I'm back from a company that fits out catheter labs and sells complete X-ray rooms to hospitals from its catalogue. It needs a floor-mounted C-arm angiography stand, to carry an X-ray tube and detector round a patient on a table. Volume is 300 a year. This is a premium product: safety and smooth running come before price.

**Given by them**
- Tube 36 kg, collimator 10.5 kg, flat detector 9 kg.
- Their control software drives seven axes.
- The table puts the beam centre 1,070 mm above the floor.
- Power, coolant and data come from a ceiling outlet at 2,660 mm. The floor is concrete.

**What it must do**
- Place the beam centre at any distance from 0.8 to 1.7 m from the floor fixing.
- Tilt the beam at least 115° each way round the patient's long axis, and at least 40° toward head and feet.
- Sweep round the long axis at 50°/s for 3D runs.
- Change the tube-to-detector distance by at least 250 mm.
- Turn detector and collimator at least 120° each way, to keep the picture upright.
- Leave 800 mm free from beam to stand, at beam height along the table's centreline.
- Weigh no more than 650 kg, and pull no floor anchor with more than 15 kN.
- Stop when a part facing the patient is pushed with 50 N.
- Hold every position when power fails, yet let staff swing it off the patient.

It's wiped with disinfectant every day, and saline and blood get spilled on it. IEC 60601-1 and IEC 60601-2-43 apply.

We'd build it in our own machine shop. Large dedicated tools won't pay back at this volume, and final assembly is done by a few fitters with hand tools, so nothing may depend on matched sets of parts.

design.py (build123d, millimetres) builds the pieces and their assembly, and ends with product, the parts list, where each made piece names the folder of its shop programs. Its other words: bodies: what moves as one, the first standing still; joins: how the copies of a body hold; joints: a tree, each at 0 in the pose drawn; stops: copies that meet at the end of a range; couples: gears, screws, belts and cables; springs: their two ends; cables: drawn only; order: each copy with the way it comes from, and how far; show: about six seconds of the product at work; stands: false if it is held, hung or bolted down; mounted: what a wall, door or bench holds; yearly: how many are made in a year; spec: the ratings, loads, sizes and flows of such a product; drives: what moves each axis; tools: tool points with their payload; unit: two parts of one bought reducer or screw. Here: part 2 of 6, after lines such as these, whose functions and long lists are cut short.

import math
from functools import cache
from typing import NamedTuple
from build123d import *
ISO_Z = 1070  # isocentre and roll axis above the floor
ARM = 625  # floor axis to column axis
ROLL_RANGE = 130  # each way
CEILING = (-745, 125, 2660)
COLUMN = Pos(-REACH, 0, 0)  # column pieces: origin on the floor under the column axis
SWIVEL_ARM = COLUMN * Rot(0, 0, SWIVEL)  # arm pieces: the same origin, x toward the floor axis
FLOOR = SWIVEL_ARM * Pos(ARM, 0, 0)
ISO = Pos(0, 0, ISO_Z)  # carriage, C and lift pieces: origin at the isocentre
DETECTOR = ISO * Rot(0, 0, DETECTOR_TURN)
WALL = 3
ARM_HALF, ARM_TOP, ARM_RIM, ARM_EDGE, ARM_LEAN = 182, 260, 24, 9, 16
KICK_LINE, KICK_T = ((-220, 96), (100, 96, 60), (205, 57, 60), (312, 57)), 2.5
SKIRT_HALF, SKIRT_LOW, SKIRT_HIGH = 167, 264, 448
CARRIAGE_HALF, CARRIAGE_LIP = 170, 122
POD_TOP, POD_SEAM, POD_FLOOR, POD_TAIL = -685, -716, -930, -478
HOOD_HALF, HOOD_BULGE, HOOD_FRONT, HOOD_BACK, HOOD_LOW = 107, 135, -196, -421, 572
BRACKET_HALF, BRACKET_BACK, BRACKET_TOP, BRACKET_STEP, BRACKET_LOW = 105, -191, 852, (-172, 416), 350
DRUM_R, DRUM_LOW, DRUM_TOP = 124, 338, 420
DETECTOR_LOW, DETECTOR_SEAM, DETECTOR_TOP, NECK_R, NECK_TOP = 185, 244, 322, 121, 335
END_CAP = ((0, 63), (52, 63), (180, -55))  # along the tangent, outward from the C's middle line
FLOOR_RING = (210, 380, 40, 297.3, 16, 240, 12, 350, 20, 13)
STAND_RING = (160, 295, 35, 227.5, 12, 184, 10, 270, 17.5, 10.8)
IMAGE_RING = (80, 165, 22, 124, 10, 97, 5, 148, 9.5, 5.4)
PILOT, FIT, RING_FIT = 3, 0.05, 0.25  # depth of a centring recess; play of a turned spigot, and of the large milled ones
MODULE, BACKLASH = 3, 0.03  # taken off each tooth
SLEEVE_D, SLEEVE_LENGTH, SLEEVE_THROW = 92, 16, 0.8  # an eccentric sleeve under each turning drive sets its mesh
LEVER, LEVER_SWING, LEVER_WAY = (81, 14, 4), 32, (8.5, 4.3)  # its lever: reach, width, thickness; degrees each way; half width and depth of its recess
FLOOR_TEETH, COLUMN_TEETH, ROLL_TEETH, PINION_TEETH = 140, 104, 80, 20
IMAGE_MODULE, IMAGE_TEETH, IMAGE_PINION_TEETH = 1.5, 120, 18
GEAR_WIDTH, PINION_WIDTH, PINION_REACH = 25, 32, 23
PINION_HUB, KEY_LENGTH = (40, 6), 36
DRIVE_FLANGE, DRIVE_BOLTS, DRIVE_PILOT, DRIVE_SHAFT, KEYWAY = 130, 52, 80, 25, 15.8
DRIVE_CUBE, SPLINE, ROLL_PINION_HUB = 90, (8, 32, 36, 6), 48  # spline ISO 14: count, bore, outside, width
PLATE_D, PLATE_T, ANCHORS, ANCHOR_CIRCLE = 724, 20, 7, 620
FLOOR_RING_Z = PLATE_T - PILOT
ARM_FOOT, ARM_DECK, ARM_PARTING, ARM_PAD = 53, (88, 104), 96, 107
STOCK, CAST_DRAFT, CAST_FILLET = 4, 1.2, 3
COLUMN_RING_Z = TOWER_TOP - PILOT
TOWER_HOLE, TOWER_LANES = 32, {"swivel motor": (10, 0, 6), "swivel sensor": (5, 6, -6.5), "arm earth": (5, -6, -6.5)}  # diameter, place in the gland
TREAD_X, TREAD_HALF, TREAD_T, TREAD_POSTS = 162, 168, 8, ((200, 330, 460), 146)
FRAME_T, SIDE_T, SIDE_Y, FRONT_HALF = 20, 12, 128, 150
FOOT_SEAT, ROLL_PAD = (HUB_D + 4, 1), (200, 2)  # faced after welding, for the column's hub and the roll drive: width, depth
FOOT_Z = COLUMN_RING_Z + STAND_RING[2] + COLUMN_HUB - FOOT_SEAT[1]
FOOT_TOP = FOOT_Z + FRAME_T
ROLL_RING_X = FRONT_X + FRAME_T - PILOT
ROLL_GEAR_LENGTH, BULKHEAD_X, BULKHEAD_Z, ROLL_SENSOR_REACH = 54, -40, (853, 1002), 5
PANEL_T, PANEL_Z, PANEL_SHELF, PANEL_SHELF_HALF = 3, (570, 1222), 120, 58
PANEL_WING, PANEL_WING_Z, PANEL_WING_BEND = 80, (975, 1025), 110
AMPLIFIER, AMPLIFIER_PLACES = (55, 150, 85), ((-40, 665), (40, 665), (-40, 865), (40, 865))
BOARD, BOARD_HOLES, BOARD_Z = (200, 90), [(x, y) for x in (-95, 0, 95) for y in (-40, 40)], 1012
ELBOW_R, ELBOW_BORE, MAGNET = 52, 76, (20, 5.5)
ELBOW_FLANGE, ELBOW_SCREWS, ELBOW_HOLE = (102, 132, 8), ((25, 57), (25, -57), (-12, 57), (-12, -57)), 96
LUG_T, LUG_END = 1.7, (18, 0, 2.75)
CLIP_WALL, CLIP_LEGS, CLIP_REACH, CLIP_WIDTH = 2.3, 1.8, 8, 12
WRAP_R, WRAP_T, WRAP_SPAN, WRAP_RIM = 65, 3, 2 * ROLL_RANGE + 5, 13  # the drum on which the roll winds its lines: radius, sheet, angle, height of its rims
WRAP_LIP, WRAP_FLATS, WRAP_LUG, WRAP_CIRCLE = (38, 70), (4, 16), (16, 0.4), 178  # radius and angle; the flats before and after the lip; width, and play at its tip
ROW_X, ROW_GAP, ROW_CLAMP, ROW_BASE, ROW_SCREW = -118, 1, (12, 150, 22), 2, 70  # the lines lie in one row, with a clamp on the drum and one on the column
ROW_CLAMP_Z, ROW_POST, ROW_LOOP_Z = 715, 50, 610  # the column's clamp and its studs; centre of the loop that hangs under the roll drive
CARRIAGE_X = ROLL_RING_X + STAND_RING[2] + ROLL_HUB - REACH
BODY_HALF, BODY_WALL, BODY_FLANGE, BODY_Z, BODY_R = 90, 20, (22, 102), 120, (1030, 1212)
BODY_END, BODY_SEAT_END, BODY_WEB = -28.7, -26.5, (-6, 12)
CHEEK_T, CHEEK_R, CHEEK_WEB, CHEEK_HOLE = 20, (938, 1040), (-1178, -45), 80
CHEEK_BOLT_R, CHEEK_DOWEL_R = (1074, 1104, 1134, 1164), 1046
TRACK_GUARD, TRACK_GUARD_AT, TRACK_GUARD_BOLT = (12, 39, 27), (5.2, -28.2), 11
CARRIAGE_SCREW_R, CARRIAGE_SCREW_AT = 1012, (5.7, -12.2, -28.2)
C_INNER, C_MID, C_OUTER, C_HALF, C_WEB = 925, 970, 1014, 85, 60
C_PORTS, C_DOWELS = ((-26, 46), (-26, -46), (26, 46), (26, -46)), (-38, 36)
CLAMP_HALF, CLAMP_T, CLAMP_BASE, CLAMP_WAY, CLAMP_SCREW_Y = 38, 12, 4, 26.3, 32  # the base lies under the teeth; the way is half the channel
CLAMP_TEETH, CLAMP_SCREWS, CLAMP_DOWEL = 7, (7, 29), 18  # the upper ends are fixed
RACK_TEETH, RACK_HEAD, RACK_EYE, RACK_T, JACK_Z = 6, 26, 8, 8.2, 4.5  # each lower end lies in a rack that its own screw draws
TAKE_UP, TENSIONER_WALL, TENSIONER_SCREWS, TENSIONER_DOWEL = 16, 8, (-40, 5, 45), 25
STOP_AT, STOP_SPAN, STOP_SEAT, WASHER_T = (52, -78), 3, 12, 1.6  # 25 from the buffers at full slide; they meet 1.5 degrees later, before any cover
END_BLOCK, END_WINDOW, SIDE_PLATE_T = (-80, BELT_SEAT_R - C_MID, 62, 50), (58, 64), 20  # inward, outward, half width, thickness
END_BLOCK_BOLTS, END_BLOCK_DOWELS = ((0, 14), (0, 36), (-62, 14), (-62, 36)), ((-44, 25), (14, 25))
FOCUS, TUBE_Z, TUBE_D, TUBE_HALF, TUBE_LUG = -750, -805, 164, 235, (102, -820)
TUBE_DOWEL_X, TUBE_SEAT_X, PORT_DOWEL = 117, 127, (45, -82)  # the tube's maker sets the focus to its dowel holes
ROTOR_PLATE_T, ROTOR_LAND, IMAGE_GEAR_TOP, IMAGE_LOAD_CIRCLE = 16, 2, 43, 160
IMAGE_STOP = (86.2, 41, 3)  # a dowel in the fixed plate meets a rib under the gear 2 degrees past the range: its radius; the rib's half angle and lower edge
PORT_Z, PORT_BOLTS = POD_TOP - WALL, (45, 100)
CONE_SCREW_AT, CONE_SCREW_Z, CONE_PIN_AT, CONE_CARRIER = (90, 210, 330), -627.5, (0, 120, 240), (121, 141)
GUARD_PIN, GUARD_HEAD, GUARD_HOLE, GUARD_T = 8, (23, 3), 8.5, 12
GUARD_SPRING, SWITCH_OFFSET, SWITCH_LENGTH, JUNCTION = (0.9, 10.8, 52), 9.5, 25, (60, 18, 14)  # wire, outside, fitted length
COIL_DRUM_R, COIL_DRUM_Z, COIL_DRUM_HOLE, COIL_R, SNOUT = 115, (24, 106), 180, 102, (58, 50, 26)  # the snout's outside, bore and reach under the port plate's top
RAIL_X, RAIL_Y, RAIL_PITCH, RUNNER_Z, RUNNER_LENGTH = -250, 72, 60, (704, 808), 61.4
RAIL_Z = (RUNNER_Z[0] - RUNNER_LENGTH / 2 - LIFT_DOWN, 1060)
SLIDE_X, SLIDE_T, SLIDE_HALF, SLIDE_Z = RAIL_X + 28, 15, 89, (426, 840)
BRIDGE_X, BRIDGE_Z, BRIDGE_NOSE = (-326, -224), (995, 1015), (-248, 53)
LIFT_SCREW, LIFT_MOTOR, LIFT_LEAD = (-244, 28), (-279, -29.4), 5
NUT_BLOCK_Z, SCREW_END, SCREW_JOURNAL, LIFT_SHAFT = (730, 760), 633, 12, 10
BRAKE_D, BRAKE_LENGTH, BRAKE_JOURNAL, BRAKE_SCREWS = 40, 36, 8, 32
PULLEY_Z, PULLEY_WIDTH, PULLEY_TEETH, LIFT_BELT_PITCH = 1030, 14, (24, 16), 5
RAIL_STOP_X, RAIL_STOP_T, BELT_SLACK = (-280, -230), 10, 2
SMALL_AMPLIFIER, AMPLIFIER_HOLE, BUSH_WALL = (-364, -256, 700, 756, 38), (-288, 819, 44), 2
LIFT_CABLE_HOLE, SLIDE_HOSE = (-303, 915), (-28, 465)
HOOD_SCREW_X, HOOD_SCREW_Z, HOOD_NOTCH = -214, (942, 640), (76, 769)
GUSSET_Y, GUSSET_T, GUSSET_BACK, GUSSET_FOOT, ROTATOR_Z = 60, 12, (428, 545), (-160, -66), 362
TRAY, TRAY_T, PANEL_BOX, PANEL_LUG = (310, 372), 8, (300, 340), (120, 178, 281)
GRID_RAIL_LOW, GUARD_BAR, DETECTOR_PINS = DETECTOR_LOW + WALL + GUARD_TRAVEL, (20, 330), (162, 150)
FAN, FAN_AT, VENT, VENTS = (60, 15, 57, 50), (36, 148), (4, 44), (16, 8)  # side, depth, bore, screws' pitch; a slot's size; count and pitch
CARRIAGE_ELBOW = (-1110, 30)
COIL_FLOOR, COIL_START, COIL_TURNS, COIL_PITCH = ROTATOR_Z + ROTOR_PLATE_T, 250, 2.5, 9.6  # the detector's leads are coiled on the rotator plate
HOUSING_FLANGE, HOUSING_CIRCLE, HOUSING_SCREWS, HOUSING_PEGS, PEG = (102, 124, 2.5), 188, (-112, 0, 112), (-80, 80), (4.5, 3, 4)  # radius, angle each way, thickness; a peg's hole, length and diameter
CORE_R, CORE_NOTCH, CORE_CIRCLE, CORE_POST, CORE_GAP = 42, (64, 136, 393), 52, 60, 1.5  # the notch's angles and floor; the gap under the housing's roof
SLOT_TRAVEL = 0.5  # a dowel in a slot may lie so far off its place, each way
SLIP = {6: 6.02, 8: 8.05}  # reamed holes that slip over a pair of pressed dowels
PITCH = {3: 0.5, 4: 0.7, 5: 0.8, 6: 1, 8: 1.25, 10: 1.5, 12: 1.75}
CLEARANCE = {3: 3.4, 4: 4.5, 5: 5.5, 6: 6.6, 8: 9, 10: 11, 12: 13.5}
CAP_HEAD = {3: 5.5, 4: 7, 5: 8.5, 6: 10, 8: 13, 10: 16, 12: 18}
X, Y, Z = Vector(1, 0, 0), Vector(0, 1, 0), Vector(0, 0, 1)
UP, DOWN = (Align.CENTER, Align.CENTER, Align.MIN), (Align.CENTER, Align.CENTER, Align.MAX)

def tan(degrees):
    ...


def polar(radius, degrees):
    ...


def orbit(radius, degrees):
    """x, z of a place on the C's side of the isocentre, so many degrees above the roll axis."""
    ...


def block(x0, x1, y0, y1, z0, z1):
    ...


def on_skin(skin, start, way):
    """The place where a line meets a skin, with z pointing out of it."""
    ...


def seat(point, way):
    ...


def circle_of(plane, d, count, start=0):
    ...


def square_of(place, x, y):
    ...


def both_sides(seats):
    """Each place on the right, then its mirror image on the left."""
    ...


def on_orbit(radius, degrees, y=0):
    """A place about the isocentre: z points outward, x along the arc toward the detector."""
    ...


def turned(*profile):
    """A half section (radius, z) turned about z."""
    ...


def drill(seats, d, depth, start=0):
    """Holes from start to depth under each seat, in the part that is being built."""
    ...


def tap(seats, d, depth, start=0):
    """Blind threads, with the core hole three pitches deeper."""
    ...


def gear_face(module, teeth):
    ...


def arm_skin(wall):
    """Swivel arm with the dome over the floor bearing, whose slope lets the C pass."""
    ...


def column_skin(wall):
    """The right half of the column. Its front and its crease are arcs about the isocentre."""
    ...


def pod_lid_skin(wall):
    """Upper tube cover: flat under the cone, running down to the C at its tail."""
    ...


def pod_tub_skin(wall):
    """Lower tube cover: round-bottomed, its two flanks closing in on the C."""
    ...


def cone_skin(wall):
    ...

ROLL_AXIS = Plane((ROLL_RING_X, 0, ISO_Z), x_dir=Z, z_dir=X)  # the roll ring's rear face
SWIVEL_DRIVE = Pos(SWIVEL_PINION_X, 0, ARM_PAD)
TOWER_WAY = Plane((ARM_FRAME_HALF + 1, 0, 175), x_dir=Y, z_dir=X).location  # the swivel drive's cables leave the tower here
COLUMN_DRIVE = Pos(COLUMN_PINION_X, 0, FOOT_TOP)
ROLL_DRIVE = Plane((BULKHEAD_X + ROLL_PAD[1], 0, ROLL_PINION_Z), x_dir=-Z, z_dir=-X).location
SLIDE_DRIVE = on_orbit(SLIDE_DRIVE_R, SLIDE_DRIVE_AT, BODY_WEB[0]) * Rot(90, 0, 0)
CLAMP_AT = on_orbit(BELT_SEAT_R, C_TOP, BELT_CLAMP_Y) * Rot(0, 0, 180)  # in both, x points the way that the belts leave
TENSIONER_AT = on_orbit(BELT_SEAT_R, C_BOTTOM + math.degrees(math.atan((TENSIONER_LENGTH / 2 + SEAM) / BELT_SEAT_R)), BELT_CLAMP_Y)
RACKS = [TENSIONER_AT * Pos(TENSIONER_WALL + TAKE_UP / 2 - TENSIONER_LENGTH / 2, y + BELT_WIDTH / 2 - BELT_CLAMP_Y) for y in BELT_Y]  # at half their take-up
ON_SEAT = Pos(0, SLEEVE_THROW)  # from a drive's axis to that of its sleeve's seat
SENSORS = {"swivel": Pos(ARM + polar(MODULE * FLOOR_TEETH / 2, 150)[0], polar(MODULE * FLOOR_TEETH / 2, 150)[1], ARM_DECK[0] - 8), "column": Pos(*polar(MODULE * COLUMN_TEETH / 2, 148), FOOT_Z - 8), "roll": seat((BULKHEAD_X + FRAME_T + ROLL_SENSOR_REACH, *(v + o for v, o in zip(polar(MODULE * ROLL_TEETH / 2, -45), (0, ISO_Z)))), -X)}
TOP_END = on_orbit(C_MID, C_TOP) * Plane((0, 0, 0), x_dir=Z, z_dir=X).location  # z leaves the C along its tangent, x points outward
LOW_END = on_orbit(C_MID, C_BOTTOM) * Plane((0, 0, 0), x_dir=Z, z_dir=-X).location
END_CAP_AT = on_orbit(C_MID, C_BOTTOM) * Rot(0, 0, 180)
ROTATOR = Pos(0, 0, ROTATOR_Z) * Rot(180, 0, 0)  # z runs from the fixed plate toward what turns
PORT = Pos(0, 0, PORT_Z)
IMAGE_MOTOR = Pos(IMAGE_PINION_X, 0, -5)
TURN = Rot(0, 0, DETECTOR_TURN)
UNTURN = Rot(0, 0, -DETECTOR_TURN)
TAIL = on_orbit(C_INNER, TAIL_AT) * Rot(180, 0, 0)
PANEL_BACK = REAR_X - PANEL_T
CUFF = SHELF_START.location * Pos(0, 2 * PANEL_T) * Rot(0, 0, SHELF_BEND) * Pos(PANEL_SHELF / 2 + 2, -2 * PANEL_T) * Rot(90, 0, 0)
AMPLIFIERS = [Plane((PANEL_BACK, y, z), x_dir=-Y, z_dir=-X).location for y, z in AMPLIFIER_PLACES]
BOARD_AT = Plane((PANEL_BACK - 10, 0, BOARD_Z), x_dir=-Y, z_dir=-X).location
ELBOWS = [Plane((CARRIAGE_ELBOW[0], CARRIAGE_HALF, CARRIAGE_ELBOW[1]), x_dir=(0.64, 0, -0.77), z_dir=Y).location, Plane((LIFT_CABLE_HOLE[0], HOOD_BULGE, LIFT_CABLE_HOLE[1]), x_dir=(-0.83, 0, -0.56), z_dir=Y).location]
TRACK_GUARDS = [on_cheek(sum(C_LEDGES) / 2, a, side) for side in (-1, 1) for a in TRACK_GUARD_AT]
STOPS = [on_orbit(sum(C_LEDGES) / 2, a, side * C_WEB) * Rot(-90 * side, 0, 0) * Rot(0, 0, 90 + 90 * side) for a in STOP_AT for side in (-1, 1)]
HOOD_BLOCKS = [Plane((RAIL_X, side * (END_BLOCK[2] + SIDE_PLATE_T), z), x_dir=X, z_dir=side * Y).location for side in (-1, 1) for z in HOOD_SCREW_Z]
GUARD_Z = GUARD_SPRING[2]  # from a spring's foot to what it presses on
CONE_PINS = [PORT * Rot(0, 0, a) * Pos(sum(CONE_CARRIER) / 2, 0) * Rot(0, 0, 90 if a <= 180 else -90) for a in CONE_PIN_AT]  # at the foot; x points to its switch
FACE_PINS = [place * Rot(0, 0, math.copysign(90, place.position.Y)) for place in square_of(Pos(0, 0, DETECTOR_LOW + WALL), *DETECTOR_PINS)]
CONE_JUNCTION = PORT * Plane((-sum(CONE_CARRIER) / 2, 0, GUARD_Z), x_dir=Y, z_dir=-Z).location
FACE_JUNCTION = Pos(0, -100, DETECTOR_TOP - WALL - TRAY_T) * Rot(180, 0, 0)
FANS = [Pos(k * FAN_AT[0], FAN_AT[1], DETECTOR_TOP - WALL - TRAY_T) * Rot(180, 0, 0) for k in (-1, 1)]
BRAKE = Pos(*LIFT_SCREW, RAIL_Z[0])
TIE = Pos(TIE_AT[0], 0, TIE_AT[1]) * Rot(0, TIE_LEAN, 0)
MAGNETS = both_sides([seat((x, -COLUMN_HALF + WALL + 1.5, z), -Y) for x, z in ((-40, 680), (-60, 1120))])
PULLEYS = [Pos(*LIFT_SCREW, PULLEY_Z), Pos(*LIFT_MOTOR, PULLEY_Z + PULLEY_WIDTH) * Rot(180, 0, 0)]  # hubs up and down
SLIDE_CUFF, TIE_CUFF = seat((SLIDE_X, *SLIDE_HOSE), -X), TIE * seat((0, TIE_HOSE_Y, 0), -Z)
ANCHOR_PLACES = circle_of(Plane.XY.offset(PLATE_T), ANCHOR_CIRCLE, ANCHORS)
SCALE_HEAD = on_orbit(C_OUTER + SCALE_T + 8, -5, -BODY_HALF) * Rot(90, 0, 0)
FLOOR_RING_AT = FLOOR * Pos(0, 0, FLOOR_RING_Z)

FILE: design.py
COLUMN_RING_AT = Pos(0, 0, COLUMN_RING_Z)
FLOOR_GEAR_AT = FLOOR_RING_AT * Pos(0, 0, FLOOR_RING[2] - PILOT)
COLUMN_GEAR_AT = SWIVEL_ARM * COLUMN_RING_AT * Pos(0, 0, STAND_RING[2] - PILOT)
ROLL_GEAR_AT = COLUMN * ROLL_AXIS.location * Rot(180, 0, 0)
WRAP = ROLL_AXIS.offset(-ROLL_RING_X).location  # z is the column's x; the lines leave the drum downward at 90 degrees
WRAP_START, WRAP_FOOT, WRAP_END = 90 - ROLL_RANGE, ROLL_RING_X - ROLL_GEAR_LENGTH + 13, ROW_X - ROW_CLAMP[1] / 2 - 2.5
WRAP_LIP_AT = Rot(0, 0, WRAP_START) * Pos(WRAP_R - WRAP_LIP[0], -WRAP_FLATS[0])
WRAP_SEAT = WRAP_LIP_AT * Rot(0, 0, -WRAP_LIP[1]) * Pos(WRAP_LIP[0], 0)
WRAP_RIMS = [WRAP * Pos(0, 0, ROW_X + k * (ROW_SCREW - 2.5) - WRAP_T / 2) for k in (1, -1)]
DRUM_CLAMP = WRAP_SEAT * Plane((0, -WRAP_FLATS[1] / 2, ROW_X), x_dir=Y, z_dir=X).location
DRUM_NUTS = [DRUM_CLAMP * Pos(0, k * ROW_SCREW, -WRAP_T) * Rot(180, 0, 0) for k in (-1, 1)]

ROW_CLAMPS = {"column": Plane((ROW_X, SIDE_Y - ROW_POST, ROW_CLAMP_Z), x_dir=-Z, z_dir=-Y).location, "carriage": WRAP * DRUM_CLAMP}  # x runs with the lines, y to the front
CORE_Z = DETECTOR_TOP - WALL + CORE_POST
on_housing = lambda angles, z: [Pos(*polar(HOUSING_CIRCLE / 2, a), COIL_FLOOR + z) for a in angles]
HALF_HOLE = Rot(0, 0, 180 / STAND_RING[4])
IMAGE_ENDS = [(ISO * PORT, TURN), (ISO * ROTATOR, UNTURN)]  # the fixed plate, and how far its ring is turned
IMAGE_RING_AT = Pos(0, 0, ROTOR_LAND + IMAGE_RING[2]) * Rot(180, 0, 0)


def in_mesh(place, teeth, gear, gear_teeth):
    """A pinion's place, turned so that its gaps meet the gear's teeth."""
    seen, back = (gear.inverse() * place).position, place.inverse() * gear
    share = math.atan2(seen.Y, seen.X) * gear_teeth / math.tau * round(back.z_axis.direction.Z) % 1
    return place * Rot(0, 0, math.degrees(math.atan2(back.position.Y, back.position.X)) + (share + 0.5) * 360 / teeth)


OUTPUTS = {
    "swivel": in_mesh(SWIVEL_ARM * SWIVEL_DRIVE, PINION_TEETH, FLOOR_GEAR_AT, FLOOR_TEETH),
    "column": in_mesh(COLUMN * COLUMN_DRIVE, PINION_TEETH, COLUMN_GEAR_AT, COLUMN_TEETH),
    "roll": in_mesh(COLUMN * ROLL_DRIVE, PINION_TEETH, ROLL_GEAR_AT, ROLL_TEETH),
    "slide": ISO * SLIDE_DRIVE,
}
IMAGE_OUTPUTS = [place * IMAGE_MOTOR * Rot(0, 0, 180 / IMAGE_PINION_TEETH) for place, _ in IMAGE_ENDS]
KEYED = ["swivel", "column", "slide"]
SLEEVES = [SWIVEL_ARM * SWIVEL_DRIVE, COLUMN * COLUMN_DRIVE, COLUMN * ROLL_DRIVE]
SENSOR_PLACES = [SWIVEL_ARM * SENSORS["swivel"], COLUMN * SENSORS["column"], COLUMN * SENSORS["roll"]]
SENSOR_NUT_Z = (ARM_DECK[1] - ARM_DECK[0] + 8, FRAME_T + 8, FRAME_T - ROLL_PAD[1] + ROLL_SENSOR_REACH)


# ---------------------------------------------------------------- fasteners
class Set(NamedTuple):
    """Like fasteners of one joint. A seat is the middle of the bearing face, with z toward the driver.
    Cap screws are of class 12.9. Every thread but those of the covers' screws is set with medium threadlocker."""

    kind: str
    d: float
    length: float
    frame: Location
    seats: list
    grip: float = 0

    @property
    def name(self):
        return f"{self.kind} {self.size}"

    @property
    def size(self):
        return f"{'' if self.kind in (TAPPING, DOWEL) else 'M'}{self.d}x{self.length}"


CAP, BUTTON, POST, DOWEL, TAPPING, GRUB = "Cap screw", "Button screw", "Spacer stud", "Dowel", "Tapping screw", "Set screw"
POST_STUD = {3: 6, 5: 8}
SETS = {}


def cover_fixing(name, frame, seats, post, dish=0):
    """Button screws through a cover into spacer studs. These are ordered to length, turned in or out to meet the cover, and locked.
    dish: how far a curved cover stands off the middle of a stud's end."""
    SETS[name] = Set(BUTTON, 5, 10, frame, seats, WALL)
    SETS[name + " posts"] = Set(POST, 5, post, frame, [s * Pos(0, 0, -WALL - dish) for s in seats], post)


def clear(name, counterbore=0, into=Location()):
    s = SETS[name]
    drill([into * p for p in s.seats], CLEARANCE[s.d], s.grip + 0.5, -1)
    if counterbore:
        drill([into * p for p in s.seats], CAP_HEAD[s.d] + 1.5, 0, -counterbore)


def thread(name, through=0, into=Location()):
    s = SETS[name]
    seats, tip = [into * p for p in s.seats], s.length + (POST_STUD[s.d] if s.kind == POST else 0)
    if through:
        drill(seats, s.d, s.grip + through, s.grip - 1)
    else:
        tap(seats, s.d, math.ceil(tip + 2 * PITCH[s.d]), s.grip - 1)


def dowelled(name, into=Location(), beyond=3, slip=False):
    """Reamed holes that are longer than their dowels at both ends."""
    s = SETS[name]
    drill([into * p for p in s.seats], SLIP[s.d] if slip else s.d, beyond, -s.length - beyond)


def slot_plane(name, into=Location()):
    """The seat of the second dowel of a pair; x points away from the first."""
    first, second = (into * p for p in SETS[name].seats[:2])
    return Plane(second.position, x_dir=second.position - first.position, z_dir=second.z_axis.direction)


def hole_and_slot(name, into=Location(), beyond=3):
    """A reamed hole places the piece on the first dowel of a pair. A slot on the second keeps it from turning, and takes up their distance."""
    s = SETS[name]
    drill([into * s.seats[0]], s.d, beyond, -s.length - beyond)
    with BuildSketch(slot_plane(name, into).offset(-beyond), mode=Mode.PRIVATE) as slot:
        SlotCenterToCenter(2 * SLOT_TRAVEL, s.d + FIT)
    extrude(slot.sketch, s.length + 2 * beyond, mode=Mode.SUBTRACT)


def at_height(z, x=0):
    return Plane.XY.offset(z).shift_origin((x, 0, z))


SETS["floor ring"] = Set(CAP, 12, 65, FLOOR, circle_of(at_height(FLOOR_RING_Z + FLOOR_RING[2] - PILOT + GEAR_WIDTH - 13), FLOOR_RING[7], FLOOR_RING[4]), 49)
SETS["arm"] = Set(CAP, 12, 70, SWIVEL_ARM, circle_of(at_height(ARM_PAD, ARM), FLOOR_RING[5], FLOOR_RING[4]), 54)
SETS["column ring"] = Set(CAP, 10, 70, SWIVEL_ARM, circle_of(at_height(COLUMN_RING_Z + STAND_RING[2] - PILOT + GEAR_WIDTH - 11), STAND_RING[7], STAND_RING[4], 15), 46)
SETS["foot"] = Set(CAP, 10, 70, COLUMN, circle_of(at_height(FOOT_TOP), STAND_RING[5], STAND_RING[4], 15), FRAME_T)
SETS["foot dowels"] = Set(DOWEL, 8, 24, COLUMN, circle_of(at_height(FOOT_Z - 12), STAND_RING[5], 2))
SETS["roll ring"] = Set(CAP, 10, 40, COLUMN, circle_of(ROLL_AXIS.offset(STAND_RING[2] - STAND_RING[9]), STAND_RING[7], STAND_RING[4], 15), STAND_RING[2] - STAND_RING[9])
SETS["roll gear"] = Set(CAP, 10, 55, COLUMN, [s * Rot(180, 0, 0) for s in circle_of(ROLL_AXIS.offset(13 - ROLL_GEAR_LENGTH), STAND_RING[5], STAND_RING[4], 15)])
SETS["carriage"] = Set(CAP, 10, 80, ISO, circle_of(Plane((CARRIAGE_X + BODY_FLANGE[0], 0, 0), x_dir=Z, z_dir=X), STAND_RING[5], STAND_RING[4], 15), BODY_FLANGE[0])
SETS["carriage dowels"] = Set(DOWEL, 8, 24, ISO, circle_of(Plane((CARRIAGE_X - 12, 0, 0), x_dir=Z, z_dir=X), STAND_RING[5], 2))
for axis, frame, place in (("swivel", SWIVEL_ARM, SWIVEL_DRIVE), ("column", COLUMN, COLUMN_DRIVE), ("roll", COLUMN, ROLL_DRIVE), ("slide", ISO, SLIDE_DRIVE)):
    SETS[axis + " drive"] = Set(CAP, 8, 30, frame, square_of(place * Pos(0, 0, 12), DRIVE_BOLTS, DRIVE_BOLTS), 12)

cover_fixing("arm cover side", SWIVEL_ARM, both_sides([on_skin(arm_skin(0), (x, -300, z), Y) for x, z in ((100, 198), (162, 126))]), 28)
SETS["arm cover top"] = Set(BUTTON, 5, 10, SWIVEL_ARM, both_sides([Pos(x, -y, ARM_TOP) for x, y in ((172, 62), (380, 85))]), WALL)
SETS["tread"] = Set(BUTTON, 5, 10, SWIVEL_ARM, both_sides([Pos(x, -TREAD_POSTS[1], ARM_TOP - WALL - 3) for x in TREAD_POSTS[0]]), TREAD_T - 3)
SETS["tread posts"] = Set(POST, 5, 14, SWIVEL_ARM, [s * Pos(0, 0, 3 - TREAD_T) for s in SETS["tread"].seats], 14)
cover_fixing("arm cover rear", SWIVEL_ARM, both_sides([on_skin(arm_skin(0), (*polar(400, 190), 150), (*polar(1, 10), 0))]), 65)
SETS["kick strip"] = Set(BUTTON, 4, 10, SWIVEL_ARM, both_sides([on_skin(arm_skin(0), (x, -300, z), Y) * Pos(0, 0, KICK_T) for x, z in ((22, 62), (180, 46))]), KICK_T + WALL)
cover_fixing("skirt", COLUMN, both_sides([seat((-10, -SKIRT_HALF, z), -Y) for z in (365, 425)]), 24)
cover_fixing("column shell", COLUMN, both_sides([on_skin(column_skin(0), (-272, -300, sum(PANEL_WING_Z) / 2), Y)]), 32)
SETS["magnet posts"] = Set(POST, 5, 30, COLUMN, [m * Pos(0, 0, -MAGNET[1]) for m in MAGNETS], 30)
SETS["rear panel"] = Set(BUTTON, 6, 12, COLUMN, both_sides([seat((PANEL_BACK, -SIDE_Y - SIDE_T / 2, z), -X) for z in (600, 860, 1120)]), PANEL_T)
SETS["amplifiers"] = Set(CAP, 5, 12, COLUMN, [a * Pos(0, k * (AMPLIFIER[1] / 2 + 8), 3) for a in AMPLIFIERS for k in (-1, 1)], 3)
SETS["board"] = Set(CAP, 3, 6, COLUMN, [BOARD_AT * Pos(*at, 1.6) for at in BOARD_HOLES], 1.6)
SETS["board posts"] = Set(POST, 3, 10, COLUMN, [BOARD_AT * Pos(*at) for at in BOARD_HOLES], 10)
SETS["cuff"] = Set(CAP, 5, 12, COLUMN, square_of(CUFF * Pos(0, 0, 5), 44, 44), 5)
SETS["pinion guard"] = Set(CAP, 5, 30, COLUMN, both_sides([seat((-210, -47, FOOT_Z - 22), -Z)]), 22)
SETS["outlet"] = Set(TAPPING, 4.2, 9.5, Pos(*CEILING), [s * Rot(180, 0, 0) for s in circle_of(at_height(-WALL), 230, 4, 62)])

on_walls = lambda radii: [*((-r, BODY_Z - BODY_WALL / 2) for r in radii), *(orbit(r, BODY_END + math.degrees(BODY_WALL / 2 / r)) for r in radii)]
SETS["cheeks"] = Set(CAP, 8, 40, ISO, both_sides([seat((x, -BODY_HALF - CHEEK_T, z), -Y) for x, z in on_walls(CHEEK_BOLT_R)]), CHEEK_T)
SETS["cheek dowels"] = Set(DOWEL, 10, 40, ISO, both_sides([seat((x, CHEEK_T - BODY_HALF, z), -Y) for x, z in on_walls([CHEEK_DOWEL_R])]))
cover_fixing("carriage cover", ISO, both_sides([seat((x, -CARRIAGE_HALF, z), -Y) for x, z in (orbit(CARRIAGE_SCREW_R, a) for a in CARRIAGE_SCREW_AT)]), 57)
SETS["scale head"] = Set(CAP, 4, 30, ISO, [SCALE_HEAD * Pos(k * 12, 0, CHEEK_T) for k in (-1, 1)], CHEEK_T)
for name, elbow, post in zip(("carriage elbow", "lift elbow"), ELBOWS, (57, 50)):  # the elbows stand on the frame; the covers only lie between
    SETS[name] = Set(BUTTON, 5, 20, ISO, [elbow * Pos(x, y, ELBOW_FLANGE[2]) for x, y in ELBOW_SCREWS], ELBOW_FLANGE[2] + WALL)
    SETS[name + " posts"] = Set(POST, 5, post, ISO, [elbow * Pos(x, y, -WALL) for x, y in ELBOW_SCREWS], post)
SETS["track guards"] = Set(BUTTON, 6, 30, ISO, [g * Pos(0, k * TRACK_GUARD_BOLT, -CHEEK_T) * Rot(180, 0, 0) for g in TRACK_GUARDS for k in (-1, 1)], CHEEK_T)
beside_belts = lambda place, xs, z: [place * Pos(x, k * CLAMP_SCREW_Y, z) for x in xs for k in (-1, 1)]
SETS["belt clamp"] = Set(BUTTON, 6, 20, ISO, beside_belts(CLAMP_AT, CLAMP_SCREWS, CLAMP_T), CLAMP_T)
SETS["belt clamp dowels"] = Set(DOWEL, 6, 12, ISO, beside_belts(CLAMP_AT, [CLAMP_DOWEL], -6))
SETS["tensioner"] = Set(BUTTON, 6, 20, ISO, beside_belts(TENSIONER_AT, TENSIONER_SCREWS, CLAMP_T), CLAMP_T)
SETS["tensioner dowels"] = Set(DOWEL, 6, 12, ISO, beside_belts(TENSIONER_AT, [TENSIONER_DOWEL], -6))
SETS["jack screws"] = Set(CAP, 5, 30, ISO, [rack * seat((-TAKE_UP / 2 - TENSIONER_WALL, 0, JACK_Z), -X) for rack in RACKS], TENSIONER_WALL)
for end, place, stops in (("top", TOP_END, STOPS[:2]), ("low", LOW_END, STOPS[2:])):
    SETS[end + " stops"] = Set(CAP, 6, 20, ISO, [s * Pos(k * 12, 0, STOP_SEAT) for s in stops for k in (-1, 1)], STOP_SEAT)
    SETS[end + " block"] = Set(CAP, 10, 60, ISO, [place * Pos(x, y, END_BLOCK[3] - 11) for x, y in C_PORTS], END_BLOCK[3] - 11)
    SETS[end + " plates"] = Set(BUTTON, 8, 35, ISO, [place * seat((x, side * (END_BLOCK[2] + SIDE_PLATE_T), t), side * Y) for side in (-1, 1) for x, t in END_BLOCK_BOLTS], SIDE_PLATE_T)
    SETS[end + " block dowels"] = Set(DOWEL, 6, 24, ISO, [place * Pos(x, 0, -12) for x in C_DOWELS])
    SETS[end + " plate dowels"] = Set(DOWEL, 6, 24, ISO, [place * seat((x, side * (END_BLOCK[2] - 12), t), side * Y) for side in (-1, 1) for x, t in END_BLOCK_DOWELS])
cover_fixing("end cap", ISO, [END_CAP_AT * Pos(END_BLOCK[3] / 2, k * 22, END_CAP[0][1]) for k in (-1, 1)], END_CAP[0][1] - WALL - END_BLOCK[1])

SETS["tube"] = Set(CAP, 8, 30, ISO, square_of(Pos(0, 0, TUBE_Z), TUBE_LUG[0], RAIL_Y), TUBE_Z - TUBE_LUG[1])
SETS["tube dowels"] = Set(DOWEL, 8, 24, ISO, [Pos(k * TUBE_DOWEL_X, -RAIL_Y, TUBE_LUG[1] - 12) for k in (-1, 1)])
SETS["port dowels"] = Set(DOWEL, 6, 24, ISO, [PORT * Rot(0, 0, turn) * Pos(*PORT_DOWEL, -ROTOR_PLATE_T - 12) for turn in (0, 180)])
SETS["port plate"] = Set(CAP, 6, 25, ISO, square_of(PORT, *PORT_BOLTS), ROTOR_PLATE_T)
SETS["cone pins"] = Set(CAP, 4, 25, ISO, [p * Pos(0, 0, -ROTOR_PLATE_T) * Rot(180, 0, 0) for p in CONE_PINS], ROTOR_PLATE_T)
cover_fixing("coil drum", ISO, [PORT * Pos(*polar(COIL_R, a), COIL_DRUM_Z[0] + WALL) for a in (30, 135, 270)], COIL_DRUM_Z[0])
for end, frame, place in (("cone", ISO, CONE_JUNCTION), ("face", DETECTOR, FACE_JUNCTION)):
    SETS[end + " junction"] = Set(CAP, 4, 20, frame, [place * Pos(k * 25, 0, JUNCTION[2]) for k in (-1, 1)], JUNCTION[2])
for end, place, turn in (("collimator", PORT, TURN), ("detector", ROTATOR, UNTURN)):
    SETS[end + " ring"] = Set(CAP, 5, 25, ISO, [place * s * Rot(180, 0, 0) for s in circle_of(at_height(5.5 - ROTOR_PLATE_T), IMAGE_RING[5], IMAGE_RING[4])], ROTOR_PLATE_T - 5.5 + ROTOR_LAND)
    SETS[end + " gear"] = Set(CAP, 5, 25, ISO, [place * turn * s * Rot(180, 0, 0) for s in circle_of(at_height(ROTOR_LAND + IMAGE_RING[9]), IMAGE_RING[7], IMAGE_RING[4], 9)], IMAGE_RING[2] - IMAGE_RING[9])
    SETS[end + " load"] = Set(CAP, 5, 16, ISO, [place * turn * s for s in circle_of(at_height(IMAGE_GEAR_TOP + TRAY_T), IMAGE_LOAD_CIRCLE, 4)], TRAY_T)
    SETS[end + " motor"] = Set(BUTTON, 3, 10, ISO, [place * IMAGE_MOTOR * s for s in circle_of(at_height(5), 28, 4, 45)], 5)
    SETS[end + " pinion"] = Set(GRUB, 4, 5, ISO, [place * IMAGE_MOTOR * Rot(0, 0, 180 / IMAGE_PINION_TEETH) * seat((8, 0, 10.5), X)])
    SETS[end + " stop"] = Set(DOWEL, 6, 24, ISO, [place * turn * Pos(IMAGE_STOP[0], 0, -ROTOR_PLATE_T)])
cover_fixing("cone", ISO, [on_skin(cone_skin(0), (*polar(300, a), CONE_SCREW_Z), (*polar(-1, a), 0)) for a in CONE_SCREW_AT], 14, 0.07)
SETS["lid"] = Set(BUTTON, 5, 10, ISO, both_sides([Pos(-178, -125, POD_TOP)]), WALL)
SETS["lid tail"] = Set(BUTTON, 5, 10, ISO, both_sides([on_skin(pod_lid_skin(0), (-437, -31, 0), -Z)]), WALL)
cover_fixing("tub end", ISO, both_sides([on_skin(pod_tub_skin(0), (8, -400, -742), Y)]), 47)
TUB_TAIL = {"tub waist": (-340, -820, 89, 0.11), "tub tail": (-377, -811, 68, 0.12), "tub tip": (-418, -790, 57, 0.08)}  # x, z, stud, dish
for name, (x, z, *stud) in TUB_TAIL.items():
    cover_fixing(name, ISO, both_sides([on_skin(pod_tub_skin(0), (x, -400, z), Y)]), *stud)
SETS["tail block"] = Set(CAP, 6, 20, ISO, [TAIL * Pos(0, k * 17, 10) for k in (-1, 1)], 10)

RAIL_HOLES = range(625, RAIL_Z[1], RAIL_PITCH)
SETS["rails"] = Set(CAP, 4, 20, ISO, both_sides([seat((RAIL_X + 9.7, -RAIL_Y, z), X) for z in RAIL_HOLES]), 9.7)
SETS["rail stops"] = Set(CAP, 5, 20, ISO, both_sides([seat((x, -RAIL_Y, RAIL_Z[0] - RAIL_STOP_T), -Z) for x in (-273, -258)]), RAIL_STOP_T)
SETS["runners"] = Set(CAP, 4, 16, ISO, both_sides([s for z in RUNNER_Z for s in square_of(seat((SLIDE_X + 11.5, -RAIL_Y, z), X), 13, 13)]), 11.5)
PLATE_FACE = END_BLOCK[2] + SIDE_PLATE_T
SETS["bridge"] = Set(BUTTON, 6, 30, ISO, both_sides([seat((x, -PLATE_FACE, sum(BRIDGE_Z) / 2), -Y) for x in (BRIDGE_X[0] + 10, LIFT_MOTOR[0])]), SIDE_PLATE_T)
SETS["tie"] = Set(BUTTON, 6, 30, ISO, both_sides([TIE * seat((k * 22, -PLATE_FACE, SLIDE_T / 2), -Y) for k in (-1, 1)]), SIDE_PLATE_T)
SETS["lift brake"] = Set(CAP, 3, 16, ISO, [BRAKE * s * Rot(180, 0, 0) for s in circle_of(at_height(-RAIL_STOP_T), BRAKE_SCREWS, 3, 60)], RAIL_STOP_T)
SETS["lift motor"] = Set(CAP, 5, 30, ISO, square_of(Pos(*LIFT_MOTOR, BRIDGE_Z[1]), 24.75, 24.75), BRIDGE_Z[1] - BRIDGE_Z[0])
SETS["screw support"] = Set(CAP, 4, 16, ISO, square_of(Pos(*LIFT_SCREW, BRIDGE_Z[1] + 6), 15, 19), 6)
SETS["ball nut"] = Set(CAP, 5, 20, ISO, [s * Rot(180, 0, 0) for s in square_of(Pos(*LIFT_SCREW, NUT_BLOCK_Z[0] - 10), 13.4, 13.4)], 10)
SETS["nut block"] = Set(CAP, 6, 20, ISO, [seat((SLIDE_X + 9.5, LIFT_SCREW[1] + k * 20.5, NUT_BLOCK_Z[1] - 8), X) for k in (-1, 1)], 9.5)
SETS["screw pulley"] = Set(GRUB, 4, 5, ISO, [PULLEYS[0] * seat((SCREW_JOURNAL / 2 + 4.5, 0, PULLEY_WIDTH + 4), X)])
SETS["motor pulley"] = Set(GRUB, 4, 5, ISO, [PULLEYS[1] * seat((LIFT_SHAFT / 2 + 4.5, 0, PULLEY_WIDTH + 4), X)])
SETS["gussets"] = Set(CAP, 6, 30, ISO, both_sides([seat((SLIDE_X, -GUSSET_Y - GUSSET_T / 2, z), -X) for z in (440, 486, 532)]), SLIDE_T)
SETS["gusset dowels"] = Set(DOWEL, 6, 24, ISO, both_sides([seat((SLIDE_X + SLIDE_T - 12, -GUSSET_Y - GUSSET_T / 2, z), X) for z in (463, 509)]))
SETS["rotator dowels"] = Set(DOWEL, 6, 24, ISO, both_sides([Pos(sum(GUSSET_FOOT) / 2, -GUSSET_Y - GUSSET_T / 2, ROTATOR_Z + ROTOR_PLATE_T - 12)]))

SETS["rotator plate"] = Set(CAP, 6, 25, ISO, both_sides([seat((x, -GUSSET_Y - GUSSET_T / 2, ROTATOR_Z + 6.5), -Z) for x in (-146, -84)]), ROTOR_PLATE_T - 6.5)
SETS["small amplifier"] = Set(CAP, 4, 30, ISO, [seat((x, -END_BLOCK[2], sum(SMALL_AMPLIFIER[2:4]) / 2), Y) for x in (SMALL_AMPLIFIER[0] + 20, SMALL_AMPLIFIER[1] - 24)], SIDE_PLATE_T)
SETS["hood blocks"] = Set(CAP, 4, 20, ISO, [b * Pos(-13, k * 6, 12) for b in HOOD_BLOCKS for k in (-1, 1)], 12)
SETS["hood"] = Set(BUTTON, 5, 10, ISO, both_sides([seat((HOOD_SCREW_X, -HOOD_HALF, z), -Y) for z in HOOD_SCREW_Z]), WALL)
SETS["bracket"] = Set(BUTTON, 5, 10, ISO, both_sides([seat((-112, -BRACKET_HALF, ROTATOR_Z + ROTOR_PLATE_T / 2), -Y)]), WALL)
cover_fixing("bracket top", ISO, both_sides([seat((-162, -BRACKET_HALF, 715), -Y)]), 30)
cover_fixing("drum", ISO, both_sides([seat((*polar(DRUM_R, -45), ROTATOR_Z + ROTOR_PLATE_T / 2), (*polar(1, -45), 0))]), 18, 0.09)
SETS["detector top"] = Set(BUTTON, 4, 10, DETECTOR, square_of(Pos(0, 0, DETECTOR_TOP), 135, 150), WALL)
SETS["panel"] = Set(CAP, 5, 12, DETECTOR, [s * Rot(180, 0, 0) for s in square_of(Pos(0, 0, PANEL_LUG[2] - 6), *PANEL_LUG[:2])], 6)
SETS["panel posts"] = Set(POST, 5, 30, DETECTOR, [s * Rot(180, 0, 0) for s in square_of(Pos(0, 0, PANEL_LUG[2]), *PANEL_LUG[:2])], 30)
SETS["detector bottom"] = Set(BUTTON, 4, 10, DETECTOR, [s * Pos(0, 0, -WALL) * Rot(180, 0, 0) for s in FACE_PINS], WALL)
SETS["guard bars"] = Set(CAP, 4, 30, DETECTOR, [seat((i * (PANEL_BOX[0] / 2 + GUARD_BAR[0]), y, DETECTOR_LOW + WALL + GUARD_Z + GUARD_T / 2), i * X) for i in (1, -1) for y in (-110, 110)], GUARD_BAR[0])
SETS["fans"] = Set(CAP, 4, 20, DETECTOR, [s for fan in FANS for s in square_of(fan * Pos(0, 0, FAN[1]), FAN[3] / 2, FAN[3] / 2)], FAN[1])
SETS["cable drum"] = Set(CAP, 5, 12, COLUMN, [WRAP * s * Rot(180, 0, 0) for s in circle_of(at_height(WRAP_FOOT - WRAP_T), WRAP_CIRCLE, 3)], WRAP_T)
for link, place in ROW_CLAMPS.items():
    SETS[link + " clamp"] = Set(CAP, 5, 30, COLUMN, [place * Pos(0, k * ROW_SCREW, ROW_CLAMP[2]) for k in (-1, 1)], ROW_CLAMP[2])
SETS["column clamp posts"] = Set(POST, 5, ROW_POST, COLUMN, [s * Pos(0, 0, -ROW_CLAMP[2]) for s in SETS["column clamp"].seats], ROW_POST)
SETS["coil housing"] = Set(CAP, 5, 12, ISO, on_housing(HOUSING_SCREWS, HOUSING_FLANGE[2]), HOUSING_FLANGE[2])
cover_fixing("coil core", DETECTOR, circle_of(at_height(CORE_Z + WALL), CORE_CIRCLE, 3, 80), CORE_POST)

# earth points, masked when their pieces are coated; x is the way of the lead
EARTH = {
    "column": (COLUMN, [Plane((x, side * SIDE_Y, z), x_dir=way, z_dir=-side * Y).location for x, z, side, way in ((-110, 1140, -1, -X), (-110, 1140, 1, X - Z), (-60, 460, -1, -Z))]),
    "arm": (SWIVEL_ARM, [Plane((280, -30, ARM_DECK[1]), x_dir=-X, z_dir=Z).location]),
    "carriage": (ISO, [on_orbit(1135, -10.7, BODY_WEB[1]) * Rot(-90, 0, 0)]),
    "C": (ISO, [Plane((-283, PLATE_FACE, 980), x_dir=(-1, 0, -5), z_dir=Y).location]),
}
for link, (frame, lugs) in EARTH.items():
    SETS[link + " earth"] = Set(BUTTON, 6, 12, frame, [lug * Pos(0, 0, LUG_T) for lug in lugs], LUG_T)
on_side = lambda x, z, side, way: COLUMN * Plane((x, side * SIDE_Y, z), x_dir=way, z_dir=-side * Y).location
CLIPS = {  # each lead that twists with a joint, or passes the roll's loop, is held by a screwed P-clip: diameter, place
    "swivel motor": (10, on_side(-135, 525, -1, 2 * X - Z)),
    "roll motor": (10, on_side(-110, 810, -1, -X)),
    "swivel sensor": (5, on_side(-130, 485, -1, 2 * X - Z)),
    "roll sensor": (5, on_side(-132, 880, 1, Z)),
    "arm earth": (5, on_side(-60, 400, -1, -Z)),
    "carriage earth": (5, on_side(-68, 1098, 1, X - Z)),
    "panel": (9, ISO * Pos(-108, -36, COIL_FLOOR) * Rot(0, 0, 180)),
    "detector guard": (4, ISO * Pos(-134, -24, COIL_FLOOR)),
    "motor in the arm": (10, SWIVEL_ARM * Pos(262, 48, ARM_DECK[1]) * Rot(0, 0, 20)),
    "sensor in the arm": (5, SWIVEL_ARM * Pos(268, 92, ARM_DECK[1]) * Rot(0, 0, 25)),
    "earth in the arm": (5, SWIVEL_ARM * Pos(230, -30, ARM_DECK[1])),
}
CLIP_SETS = {"side clips": (COLUMN, list(CLIPS)[:6]), "bracket clips": (ISO, list(CLIPS)[6:8]), "arm clips": (SWIVEL_ARM, list(CLIPS)[8:])}
for name, (frame, leads) in CLIP_SETS.items():
    SETS[name] = Set(BUTTON, 5, 10, frame, [frame.inverse() * place * Pos(0, d / 2 + CLIP_REACH, CLIP_LEGS) for d, place in map(CLIPS.get, leads)], CLIP_LEGS)
CLINCH_NUTS = [s * Pos(0, 0, -SETS[name].grip - PANEL_T - gap) * Rot(180, 0, 0) for name, gap in (("amplifiers", 0), ("cuff", 0), ("column shell posts", 0.78)) for s in SETS[name].seats]


def fitted(name):
    """Every fastener of one size, in its place."""
    return [s.frame * place * make_fastener(s.kind, s.d, s.length) for s in SETS.values() if s.name == name for place in s.seats]


def copies(*names):
    """The names of the copies in these sets."""
    found, count = {}, {}
    for key, s in SETS.items():
        first = count.get(s.name, 0)
        count[s.name] = first + len(s.seats)
        found[key] = [f"{s.name}-{k + 1}" for k in range(first, count[s.name])]
    return [copy for name in names for copy in found[name]]


# ---------------------------------------------------------------- ways of hoses and cables
def run(body, frame, *points):
    return [(body, (frame * Pos(*p)).position) for p in points]


def headings(points):
    legs = [(b - a).normalized() for (_, a), (_, b) in zip(points, points[1:])]
    return [legs[0], *((a + b).normalized() for a, b in zip(legs, legs[1:])), legs[-1]]


def lane(points, u, v, side=Y):
    """A way beside the middle of a bundle that is laid without twist; at its end, u lies along side."""
    moved = []
    for (body, p), way in zip(points[::-1], headings(points)[::-1]):
        side = (side - way * side.dot(way)).normalized()
        moved.insert(0, (body, p + side * u + way.cross(side) * v))
    return moved


def in_column(*points):
    return run("column", COLUMN, *points)


def in_c(*points):
    return run("C", ISO, *points)


def in_bracket(*points):
    return run("bracket", ISO, *points)


WORLD, ELBOW_WAY = Location(), [(0, 0, -12), (0, 0, 0), (0, 0, 8), (0, 0, 14), (15.2, 0, 44.8), (ELBOW_R + 2, 0, ELBOW_R + 8), (110, 0, ELBOW_R + 8)]
CEILING_HOSE = run("floor", Pos(*CEILING), (0, 0, -60), (-4, 0, -150), (-25, 0, -307), (-82, -5, -521)) + run("column", WORLD, (-1022, 100, 1710), (-1169, 85, 1547), (-1345, 60, 1432), (-1501, 35, 1378), (-1595, 12, 1335)) + run("column", COLUMN * CUFF, (0, 0, 60), (0, 0, 8))
THROUGH_GLAND = run("column", COLUMN * CUFF, (0, 0, -6))
BEHIND_PANEL = in_column((-253, 5, 1150), (-269, 42, 1078), (-270, 80, 1005), (-256, 101, 925))
ROLL_BORE = run("carriage", ISO, (CARRIAGE_X - 20, -5, -3), (CARRIAGE_X + 20, 0, 0))
CARRIAGE_BEND = run("carriage", ISO, (-1134, 25, 20), (CARRIAGE_ELBOW[0], 85, CARRIAGE_ELBOW[1])) + run("carriage", ISO * ELBOWS[0], *ELBOW_WAY[:5])
# the loop hangs close behind the C. It is 1890 long, of which full slide needs 1880, with bends of three diameters; so it stays over the arm at full roll, or at full slide
LOOP_HOSE = run("carriage", ISO * ELBOWS[0], *ELBOW_WAY[5:]) + run("carriage", WORLD, (-910, 270, 835), (-780, 390, 825), (-725, 490, 995)) + run("C", WORLD, (-795, 455, 1250), (-800, 380, 1435), (-720, 295, 1610), (-600, 230, 1755)) + run("C", ISO * ELBOWS[1], *ELBOW_WAY[:4:-1])
INTO_HOOD = run("C", ISO * ELBOWS[1], *ELBOW_WAY[4::-1]) + in_c((LIFT_CABLE_HOLE[0], 66, LIFT_CABLE_HOLE[1] + 3))
HOLLOW_C = in_c((-317, 19, 918)) + run("C", ISO * TOP_END, (0, 1, 42), (0, 0, -20)) + in_c(*((x, 0, z) for x, z in (orbit(C_MID, a) for a in range(54, -67, -12))))
TRUNKS = [([CEILING_HOSE, THROUGH_GLAND, BEHIND_PANEL], -Y), ([ROLL_BORE, CARRIAGE_BEND, LOOP_HOSE, INTO_HOOD, HOLLOW_C], Y)]  # before and after the roll's wrap
# 425 long between its cuffs: nearly straight at the lowest lift, a loop of R 60 at the highest
SLIDE_LOOP = run("C", ISO * TIE_CUFF, (0, 0, 4), (0, 0, 20)) + in_c((-354, 15, 714), (-391, 5, 652)) + in_bracket((-393, -8, 574), (-352, -20, 505), (-290, -27, 471)) + run("bracket", ISO * SLIDE_CUFF, (0, 0, 20), (0, 0, 4))
LANES = {  # diameter, and place in the bundle
    "anode": (14, -8, -6), "cathode": (14, 8, -6), "flow": (11, -21.5, -6), "return": (11, 21.5, -6), "stator": (8, -10, 7), "collimator": (7, -1, 7),
    "panel": (9, -6, 18), "48 V": (9, 6, 18), "325 V": (10, -19, 14), "24 V": (7, 19, 14), "bus": (6, -10, -19), "earth": (5, 10, -19), "earth of the C": (5, 0, -19),
}
LOOP_LANES = {**{name: lane for name, lane in LANES.items() if name not in ("325 V", "24 V", "bus", "earth")}, "stop loop": (5, 17, 14)}
ROLL_LINES = {**{name: d for name, (d, *_) in LOOP_LANES.items()}, "slide motor": 10, "scale": 5, "carriage earth": 5, "carriage edges": 4}
ROW = {  # the roll's lines from the front: each one's way to the column's clamp, and from the drum's clamp into the bore
    "carriage earth": ([(-48, 115, 1009)], [(-48, 49, 1045), (-19, 37, 1028), (50, 23, 1020)]),
    "anode": ([(-236, 115, 855), (-216, 106, 818), (-88, 76, 765)], [(-56, 46, 1039), (-33, 29, 1030), (69, 5, 1058)]),
    "cathode": ([(-240, 89, 859), (-212, 88, 814), (-106, 66, 769)], [(-74, 46, 1041), (-58, 28, 1032), (-24, 8, 1038)]),
    "flow": ([(-241, 125, 837), (-216, 107, 802), (-112, 74, 756)], [(-79, 34, 1029), (-57, 20, 1020), (15, 10, 1026)]),
    "return": ([(-261, 81, 859), (-241, 115, 791), (-129, 90, 762)], [(-100, 42, 1042), (-79, 19, 1033), (-20, -6, 1048)]),
    "slide motor": ([(-321, 65, 797), (-286, 105, 772), (-189, 105, 765), (-133, 82, 749)], [(-111, 46, 1038), (-89, 24, 1022), (-32, 2, 1016)]),
    "48 V": ([(-265, 95, 890), (-234, 85, 821), (-142, 76, 748)], [(-120, 41, 1040), (-87, 11, 1027), (1, -19, 1034)]),
    "panel": ([(-254, 111, 833), (-224, 106, 787), (-152, 73, 745)], [(-130, 43, 1036), (-107, 23, 1021), (-55, -3, 1016)]),
    "earth of the C": ([(-249, 99, 837), (-242, 100, 816), (-164, 86, 758)], [(-139, 44, 1048), (-114, 28, 1041), (-15, 10, 1055)]),
    "stop loop": ([(-254, -55, 1038), (-263, -21, 1019), (-232, 83, 927), (-211, 115, 818)], [(-143, 44, 1043), (-104, 15, 1036), (31, -25, 1060)]),
    "carriage edges": ([(-258, 36, 1034), (-284, 68, 926), (-228, 108, 802), (-177, 76, 758)], [(-150, 44, 1049), (-107, 21, 1046), (16, 25, 1062)]),
    "scale": ([(-311, 35, 847), (-294, 62, 795), (-186, 87, 751)], [(-153, 42, 1041), (-135, 29, 1030), (-39, -15, 1017)]),
    "collimator": ([(-248, 107, 870), (-219, 94, 806), (-184, 74, 755)], [(-154, 38, 1031), (-114, 7, 1017), (-37, -19, 1036)]),
    "stator": ([(-255, 112, 869), (-220, 87, 792), (-194, 80, 757)], [(-168, 40, 1039), (-141, 19, 1028), (-35, -11, 1038)]),
}
ROW_WIDTH = sum(ROLL_LINES.values()) + (len(ROW) - 1) * ROW_GAP
ROW_PLACES = {name: ROW_WIDTH / 2 - sum(ROLL_LINES[other] + ROW_GAP for other in list(ROW)[:k]) - ROLL_LINES[name] / 2 for k, name in enumerate(ROW)}


AMPLIFIER_LEADS = {  # each lead's place (x, z) in the bush, then its bend toward its plug
    "48 V": ((-292, 831), (-301, -98, 816)),
    "stop loop": ((-300, 829), (-308, -96, 827), (-330, -110, 818)),
    "collimator motor": ((-298, 822), (-308, -93, 818)),
    "cone guard": ((-297, 816), (-308, -91, 813), (-329, -99, 806)),
    "right edge": ((-296, 812), (-302, -83, 810), (-317, -92, 803)),
    "left edge": ((-292, 809), (-297, -84, 804), (-303, -90, 798)),
    "detector guard": ((-287, 809), (-288, -85, 801)),
    "detector motor": ((-290, 820), (-290, -87, 816)),
    "lift motor": ((-279, 817), (-275, -93, 812)),
    "lift brake": ((-272, 824), (-270, -90, 809)),
}

def trunk(first, last, u, v):
    """One lane of the main bundle, from the start of one of its sections to the end of another."""
    sections, side = next(entry for entry in TRUNKS if first in entry[0])
    start, end = (sum(map(len, sections[:k])) for k in (sections.index(first), sections.index(last) + 1))
    return lane([point for section in sections for point in section], u, v, side)[start:end]


def over_drum(name):
    """Across the roll: from the column's clamp through a hanging loop, up onto the drum, and through its clamp into the bore.
    The drum winds the line on and off in one plane, so that it bends and doesn't twist; the loop rises and sinks by 82 at most."""
    r, place, (before, behind) = ROLL_LINES[name] / 2, ROW_PLACES[name], ROW[name]
    x, fixed, hanging = ROW_X + place, SIDE_Y - ROW_POST - ROW_BASE - r, -WRAP_R - r
    held = {link: run(link, COLUMN * clamp, *((k * ROW_CLAMP[0] / 2, place, ROW_BASE + r) for k in (-1, 1))) for link, clamp in ROW_CLAMPS.items()}
    loop = [(x, (fixed + hanging) / 2 + y, ROW_LOOP_Z + z) for y, z in (polar((fixed - hanging) / 2, -a) for a in range(0, 181, 30))]
    free = in_column((x, fixed, ROW_CLAMP_Z - 20), (x, fixed, ROW_LOOP_Z + 30), *loop, (x, hanging, ROW_LOOP_Z + 30), (x, hanging, ISO_Z - 30), (x, hanging, ISO_Z))
    wrap = run("carriage", COLUMN * WRAP, *((*polar(WRAP_R + r, 90 - ROLL_RANGE * k / 5), x) for k in range(1, 6)))
    lip = run("carriage", COLUMN * WRAP * WRAP_LIP_AT, *((*polar(WRAP_LIP[0] + r, -WRAP_LIP[1] * k / 3), x) for k in (1, 2)))
    return in_column(*before) + held["column"] + free + wrap + lip + held["carriage"][::-1] + run("carriage", COLUMN, *behind)


def through_tower(name):
    """Down the column's hub, through one slack turn that takes up its turning, and out by the gland in the tower's wall."""
    turn = [(*polar(r, a), z) for r, a, z in ((34, -72, 310), (38, -48, 272), (52, -5, 242), (62, 45, 226), (64, 95, 217), (64, 145, 208), (64, 195, 199), (62, 245, 190), (54, 300, 182))]
    way = run("column", SWIVEL_ARM, *turn[:2]) + run("arm", SWIVEL_ARM, *turn[2:], (64, -15, 177)) + run("arm", SWIVEL_ARM * TOWER_WAY, *((0, 0, z) for z in (-62, -45, 4, 10)))
    return lane(way, *TOWER_LANES[name][1:], SWIVEL_ARM.y_axis.direction)


def to_bracket(u, v):
    return lane(run("C", ISO * TIE_CUFF, (0, 0, -SLIDE_T - 14)) + SLIDE_LOOP + run("bracket", ISO * SLIDE_CUFF, (0, 0, -SLIDE_T - 14)), u, v)


# ---------------------------------------------------------------- floor plate and swivel arm
def make_floor_plate():
    with BuildPart() as plate:
        add(turned((158, 0), (PLATE_D / 2, 0), (PLATE_D / 2, PLATE_T), ((FLOOR_RING[1] + RING_FIT) / 2, PLATE_T), ((FLOOR_RING[1] + RING_FIT) / 2, FLOOR_RING_Z), (158, FLOOR_RING_Z)))
        thread("floor ring", FLOOR_RING_Z)
        drill(ANCHOR_PLACES, 18, PLATE_T)  # for M16 floor anchors
    return plate.part


def ring_gear(teeth, ring, bore, sink, start):
    """An external gear that is centred on a slewing ring's outer ring and shares its bolts."""
    with BuildPart() as gear:
        extrude(gear_face(MODULE, teeth), GEAR_WIDTH)
        Cylinder(bore / 2, GEAR_WIDTH, align=UP, mode=Mode.SUBTRACT)
        Cylinder((ring[1] + RING_FIT) / 2, PILOT, align=UP, mode=Mode.SUBTRACT)
        bolts = circle_of(at_height(GEAR_WIDTH), ring[7], ring[4], start)
        drill(bolts, CLEARANCE[ring[6]], GEAR_WIDTH)
        drill(bolts, CAP_HEAD[ring[6]] + 1.5, sink)
    return gear.part


def make_floor_gear():
    return ring_gear(FLOOR_TEETH, FLOOR_RING, 320, 13, 0)


def make_column_gear():
    return ring_gear(COLUMN_TEETH, STAND_RING, 246, 11, 15)


PINION_LENGTH = PINION_WIDTH + PINION_HUB[1]


def keyed_bore(length):
    """Bore and keyway (DIN 6885, 8 x 7) for a drive's shaft."""
    return [chamfered_bore(DRIVE_SHAFT + 0.02, length), block(0, KEYWAY, -4, 4, 0, length)]


def chamfered_bore(d, length):
    return turned((0, 0), (d / 2 + 0.5, 0), (d / 2, 0.5), (d / 2, length - 0.5), (d / 2 + 0.5, length), (0, length))


def spline_face(play):
    count, bore, outside, width = SPLINE
    with BuildSketch() as section:
        Circle(bore / 2 - 0.2)
        with PolarLocations(0, count):
            Rectangle(outside / 2 + 5 * play, width + play, align=(Align.MIN, Align.CENTER))
    return section.face()


def make_pinion():
    with BuildPart() as gear:
        extrude(gear_face(MODULE, PINION_TEETH), PINION_WIDTH)
        Cylinder(PINION_HUB[0] / 2, PINION_LENGTH, align=UP)
        add(keyed_bore(PINION_LENGTH), mode=Mode.SUBTRACT)
    return gear.part


def make_roll_pinion():
    """Holds the unbalanced C, and so sits on a spline."""
    with BuildPart() as gear:
        extrude(gear_face(MODULE, PINION_TEETH), PINION_WIDTH)
        Cylinder(ROLL_PINION_HUB / 2, PINION_LENGTH, align=UP)
        add(chamfered_bore(SPLINE[1] + 0.02, PINION_LENGTH), mode=Mode.SUBTRACT)
        extrude(spline_face(0.03), PINION_LENGTH, mode=Mode.SUBTRACT)
    return gear.part


def make_eccentric_sleeve():
    """Its lever stands out from under the drive's flange. With the drive's screws eased, a pin in the lever's eye swings it until the mesh
    just runs free at its tightest tooth, by 0.4 each way; the screws are tightened, and wicking compound is run in beside the lever."""
    r, (reach, width, t) = SLEEVE_D / 2, LEVER
    with BuildPart() as sleeve:
        with BuildSketch() as plan:
            with Locations(ON_SEAT):
                Circle(r)
            with Locations(ON_SEAT * Pos(0, -reach / 2)):
                SlotCenterToCenter(reach, width, 90)
            fillet([v for v in plan.vertices() if -r < v.Y < -r / 2], 10)
        extrude(amount=-t)
        add(ON_SEAT * turned((0, 0), (r, 0), (r, 0.4 - SLEEVE_LENGTH), (r - 0.4, -SLEEVE_LENGTH), (0, -SLEEVE_LENGTH)))
        drill([Location()], DRIVE_PILOT + FIT, SLEEVE_LENGTH)
        drill([ON_SEAT * Pos(0, -reach)], 6, t)
    return sleeve.part


def lever_way():
    """The sector in which a sleeve's lever swings, between two of the drive's screws."""
    ends = [polar(LEVER[0], a - 90) for a in (-LEVER_SWING, 0, LEVER_SWING)]
    sector = Wire([Edge.make_line((0, 0), ends[0]), Edge.make_three_point_arc(*ends), Edge.make_line(ends[2], (0, 0))])
    return ON_SEAT * Face(sector.offset_2d(LEVER_WAY[0]))


def sleeve_seat(drive, depth):
    """The bore for a drive's sleeve and the recess for its lever, in the part that is being built."""
    drill([drive * ON_SEAT], SLEEVE_D + FIT, depth)
    add(drive * Solid.extrude(lever_way(), (0, 0, -LEVER_WAY[1])), mode=Mode.SUBTRACT)


def cored_hole(d, reach):
    """A hole that the sand forms from both sides of the parting."""
    wide = d / 2 + reach * tan(CAST_DRAFT)
    return turned((0, -reach), (wide, -reach), (d / 2, 0), (wide, reach), (0, reach))
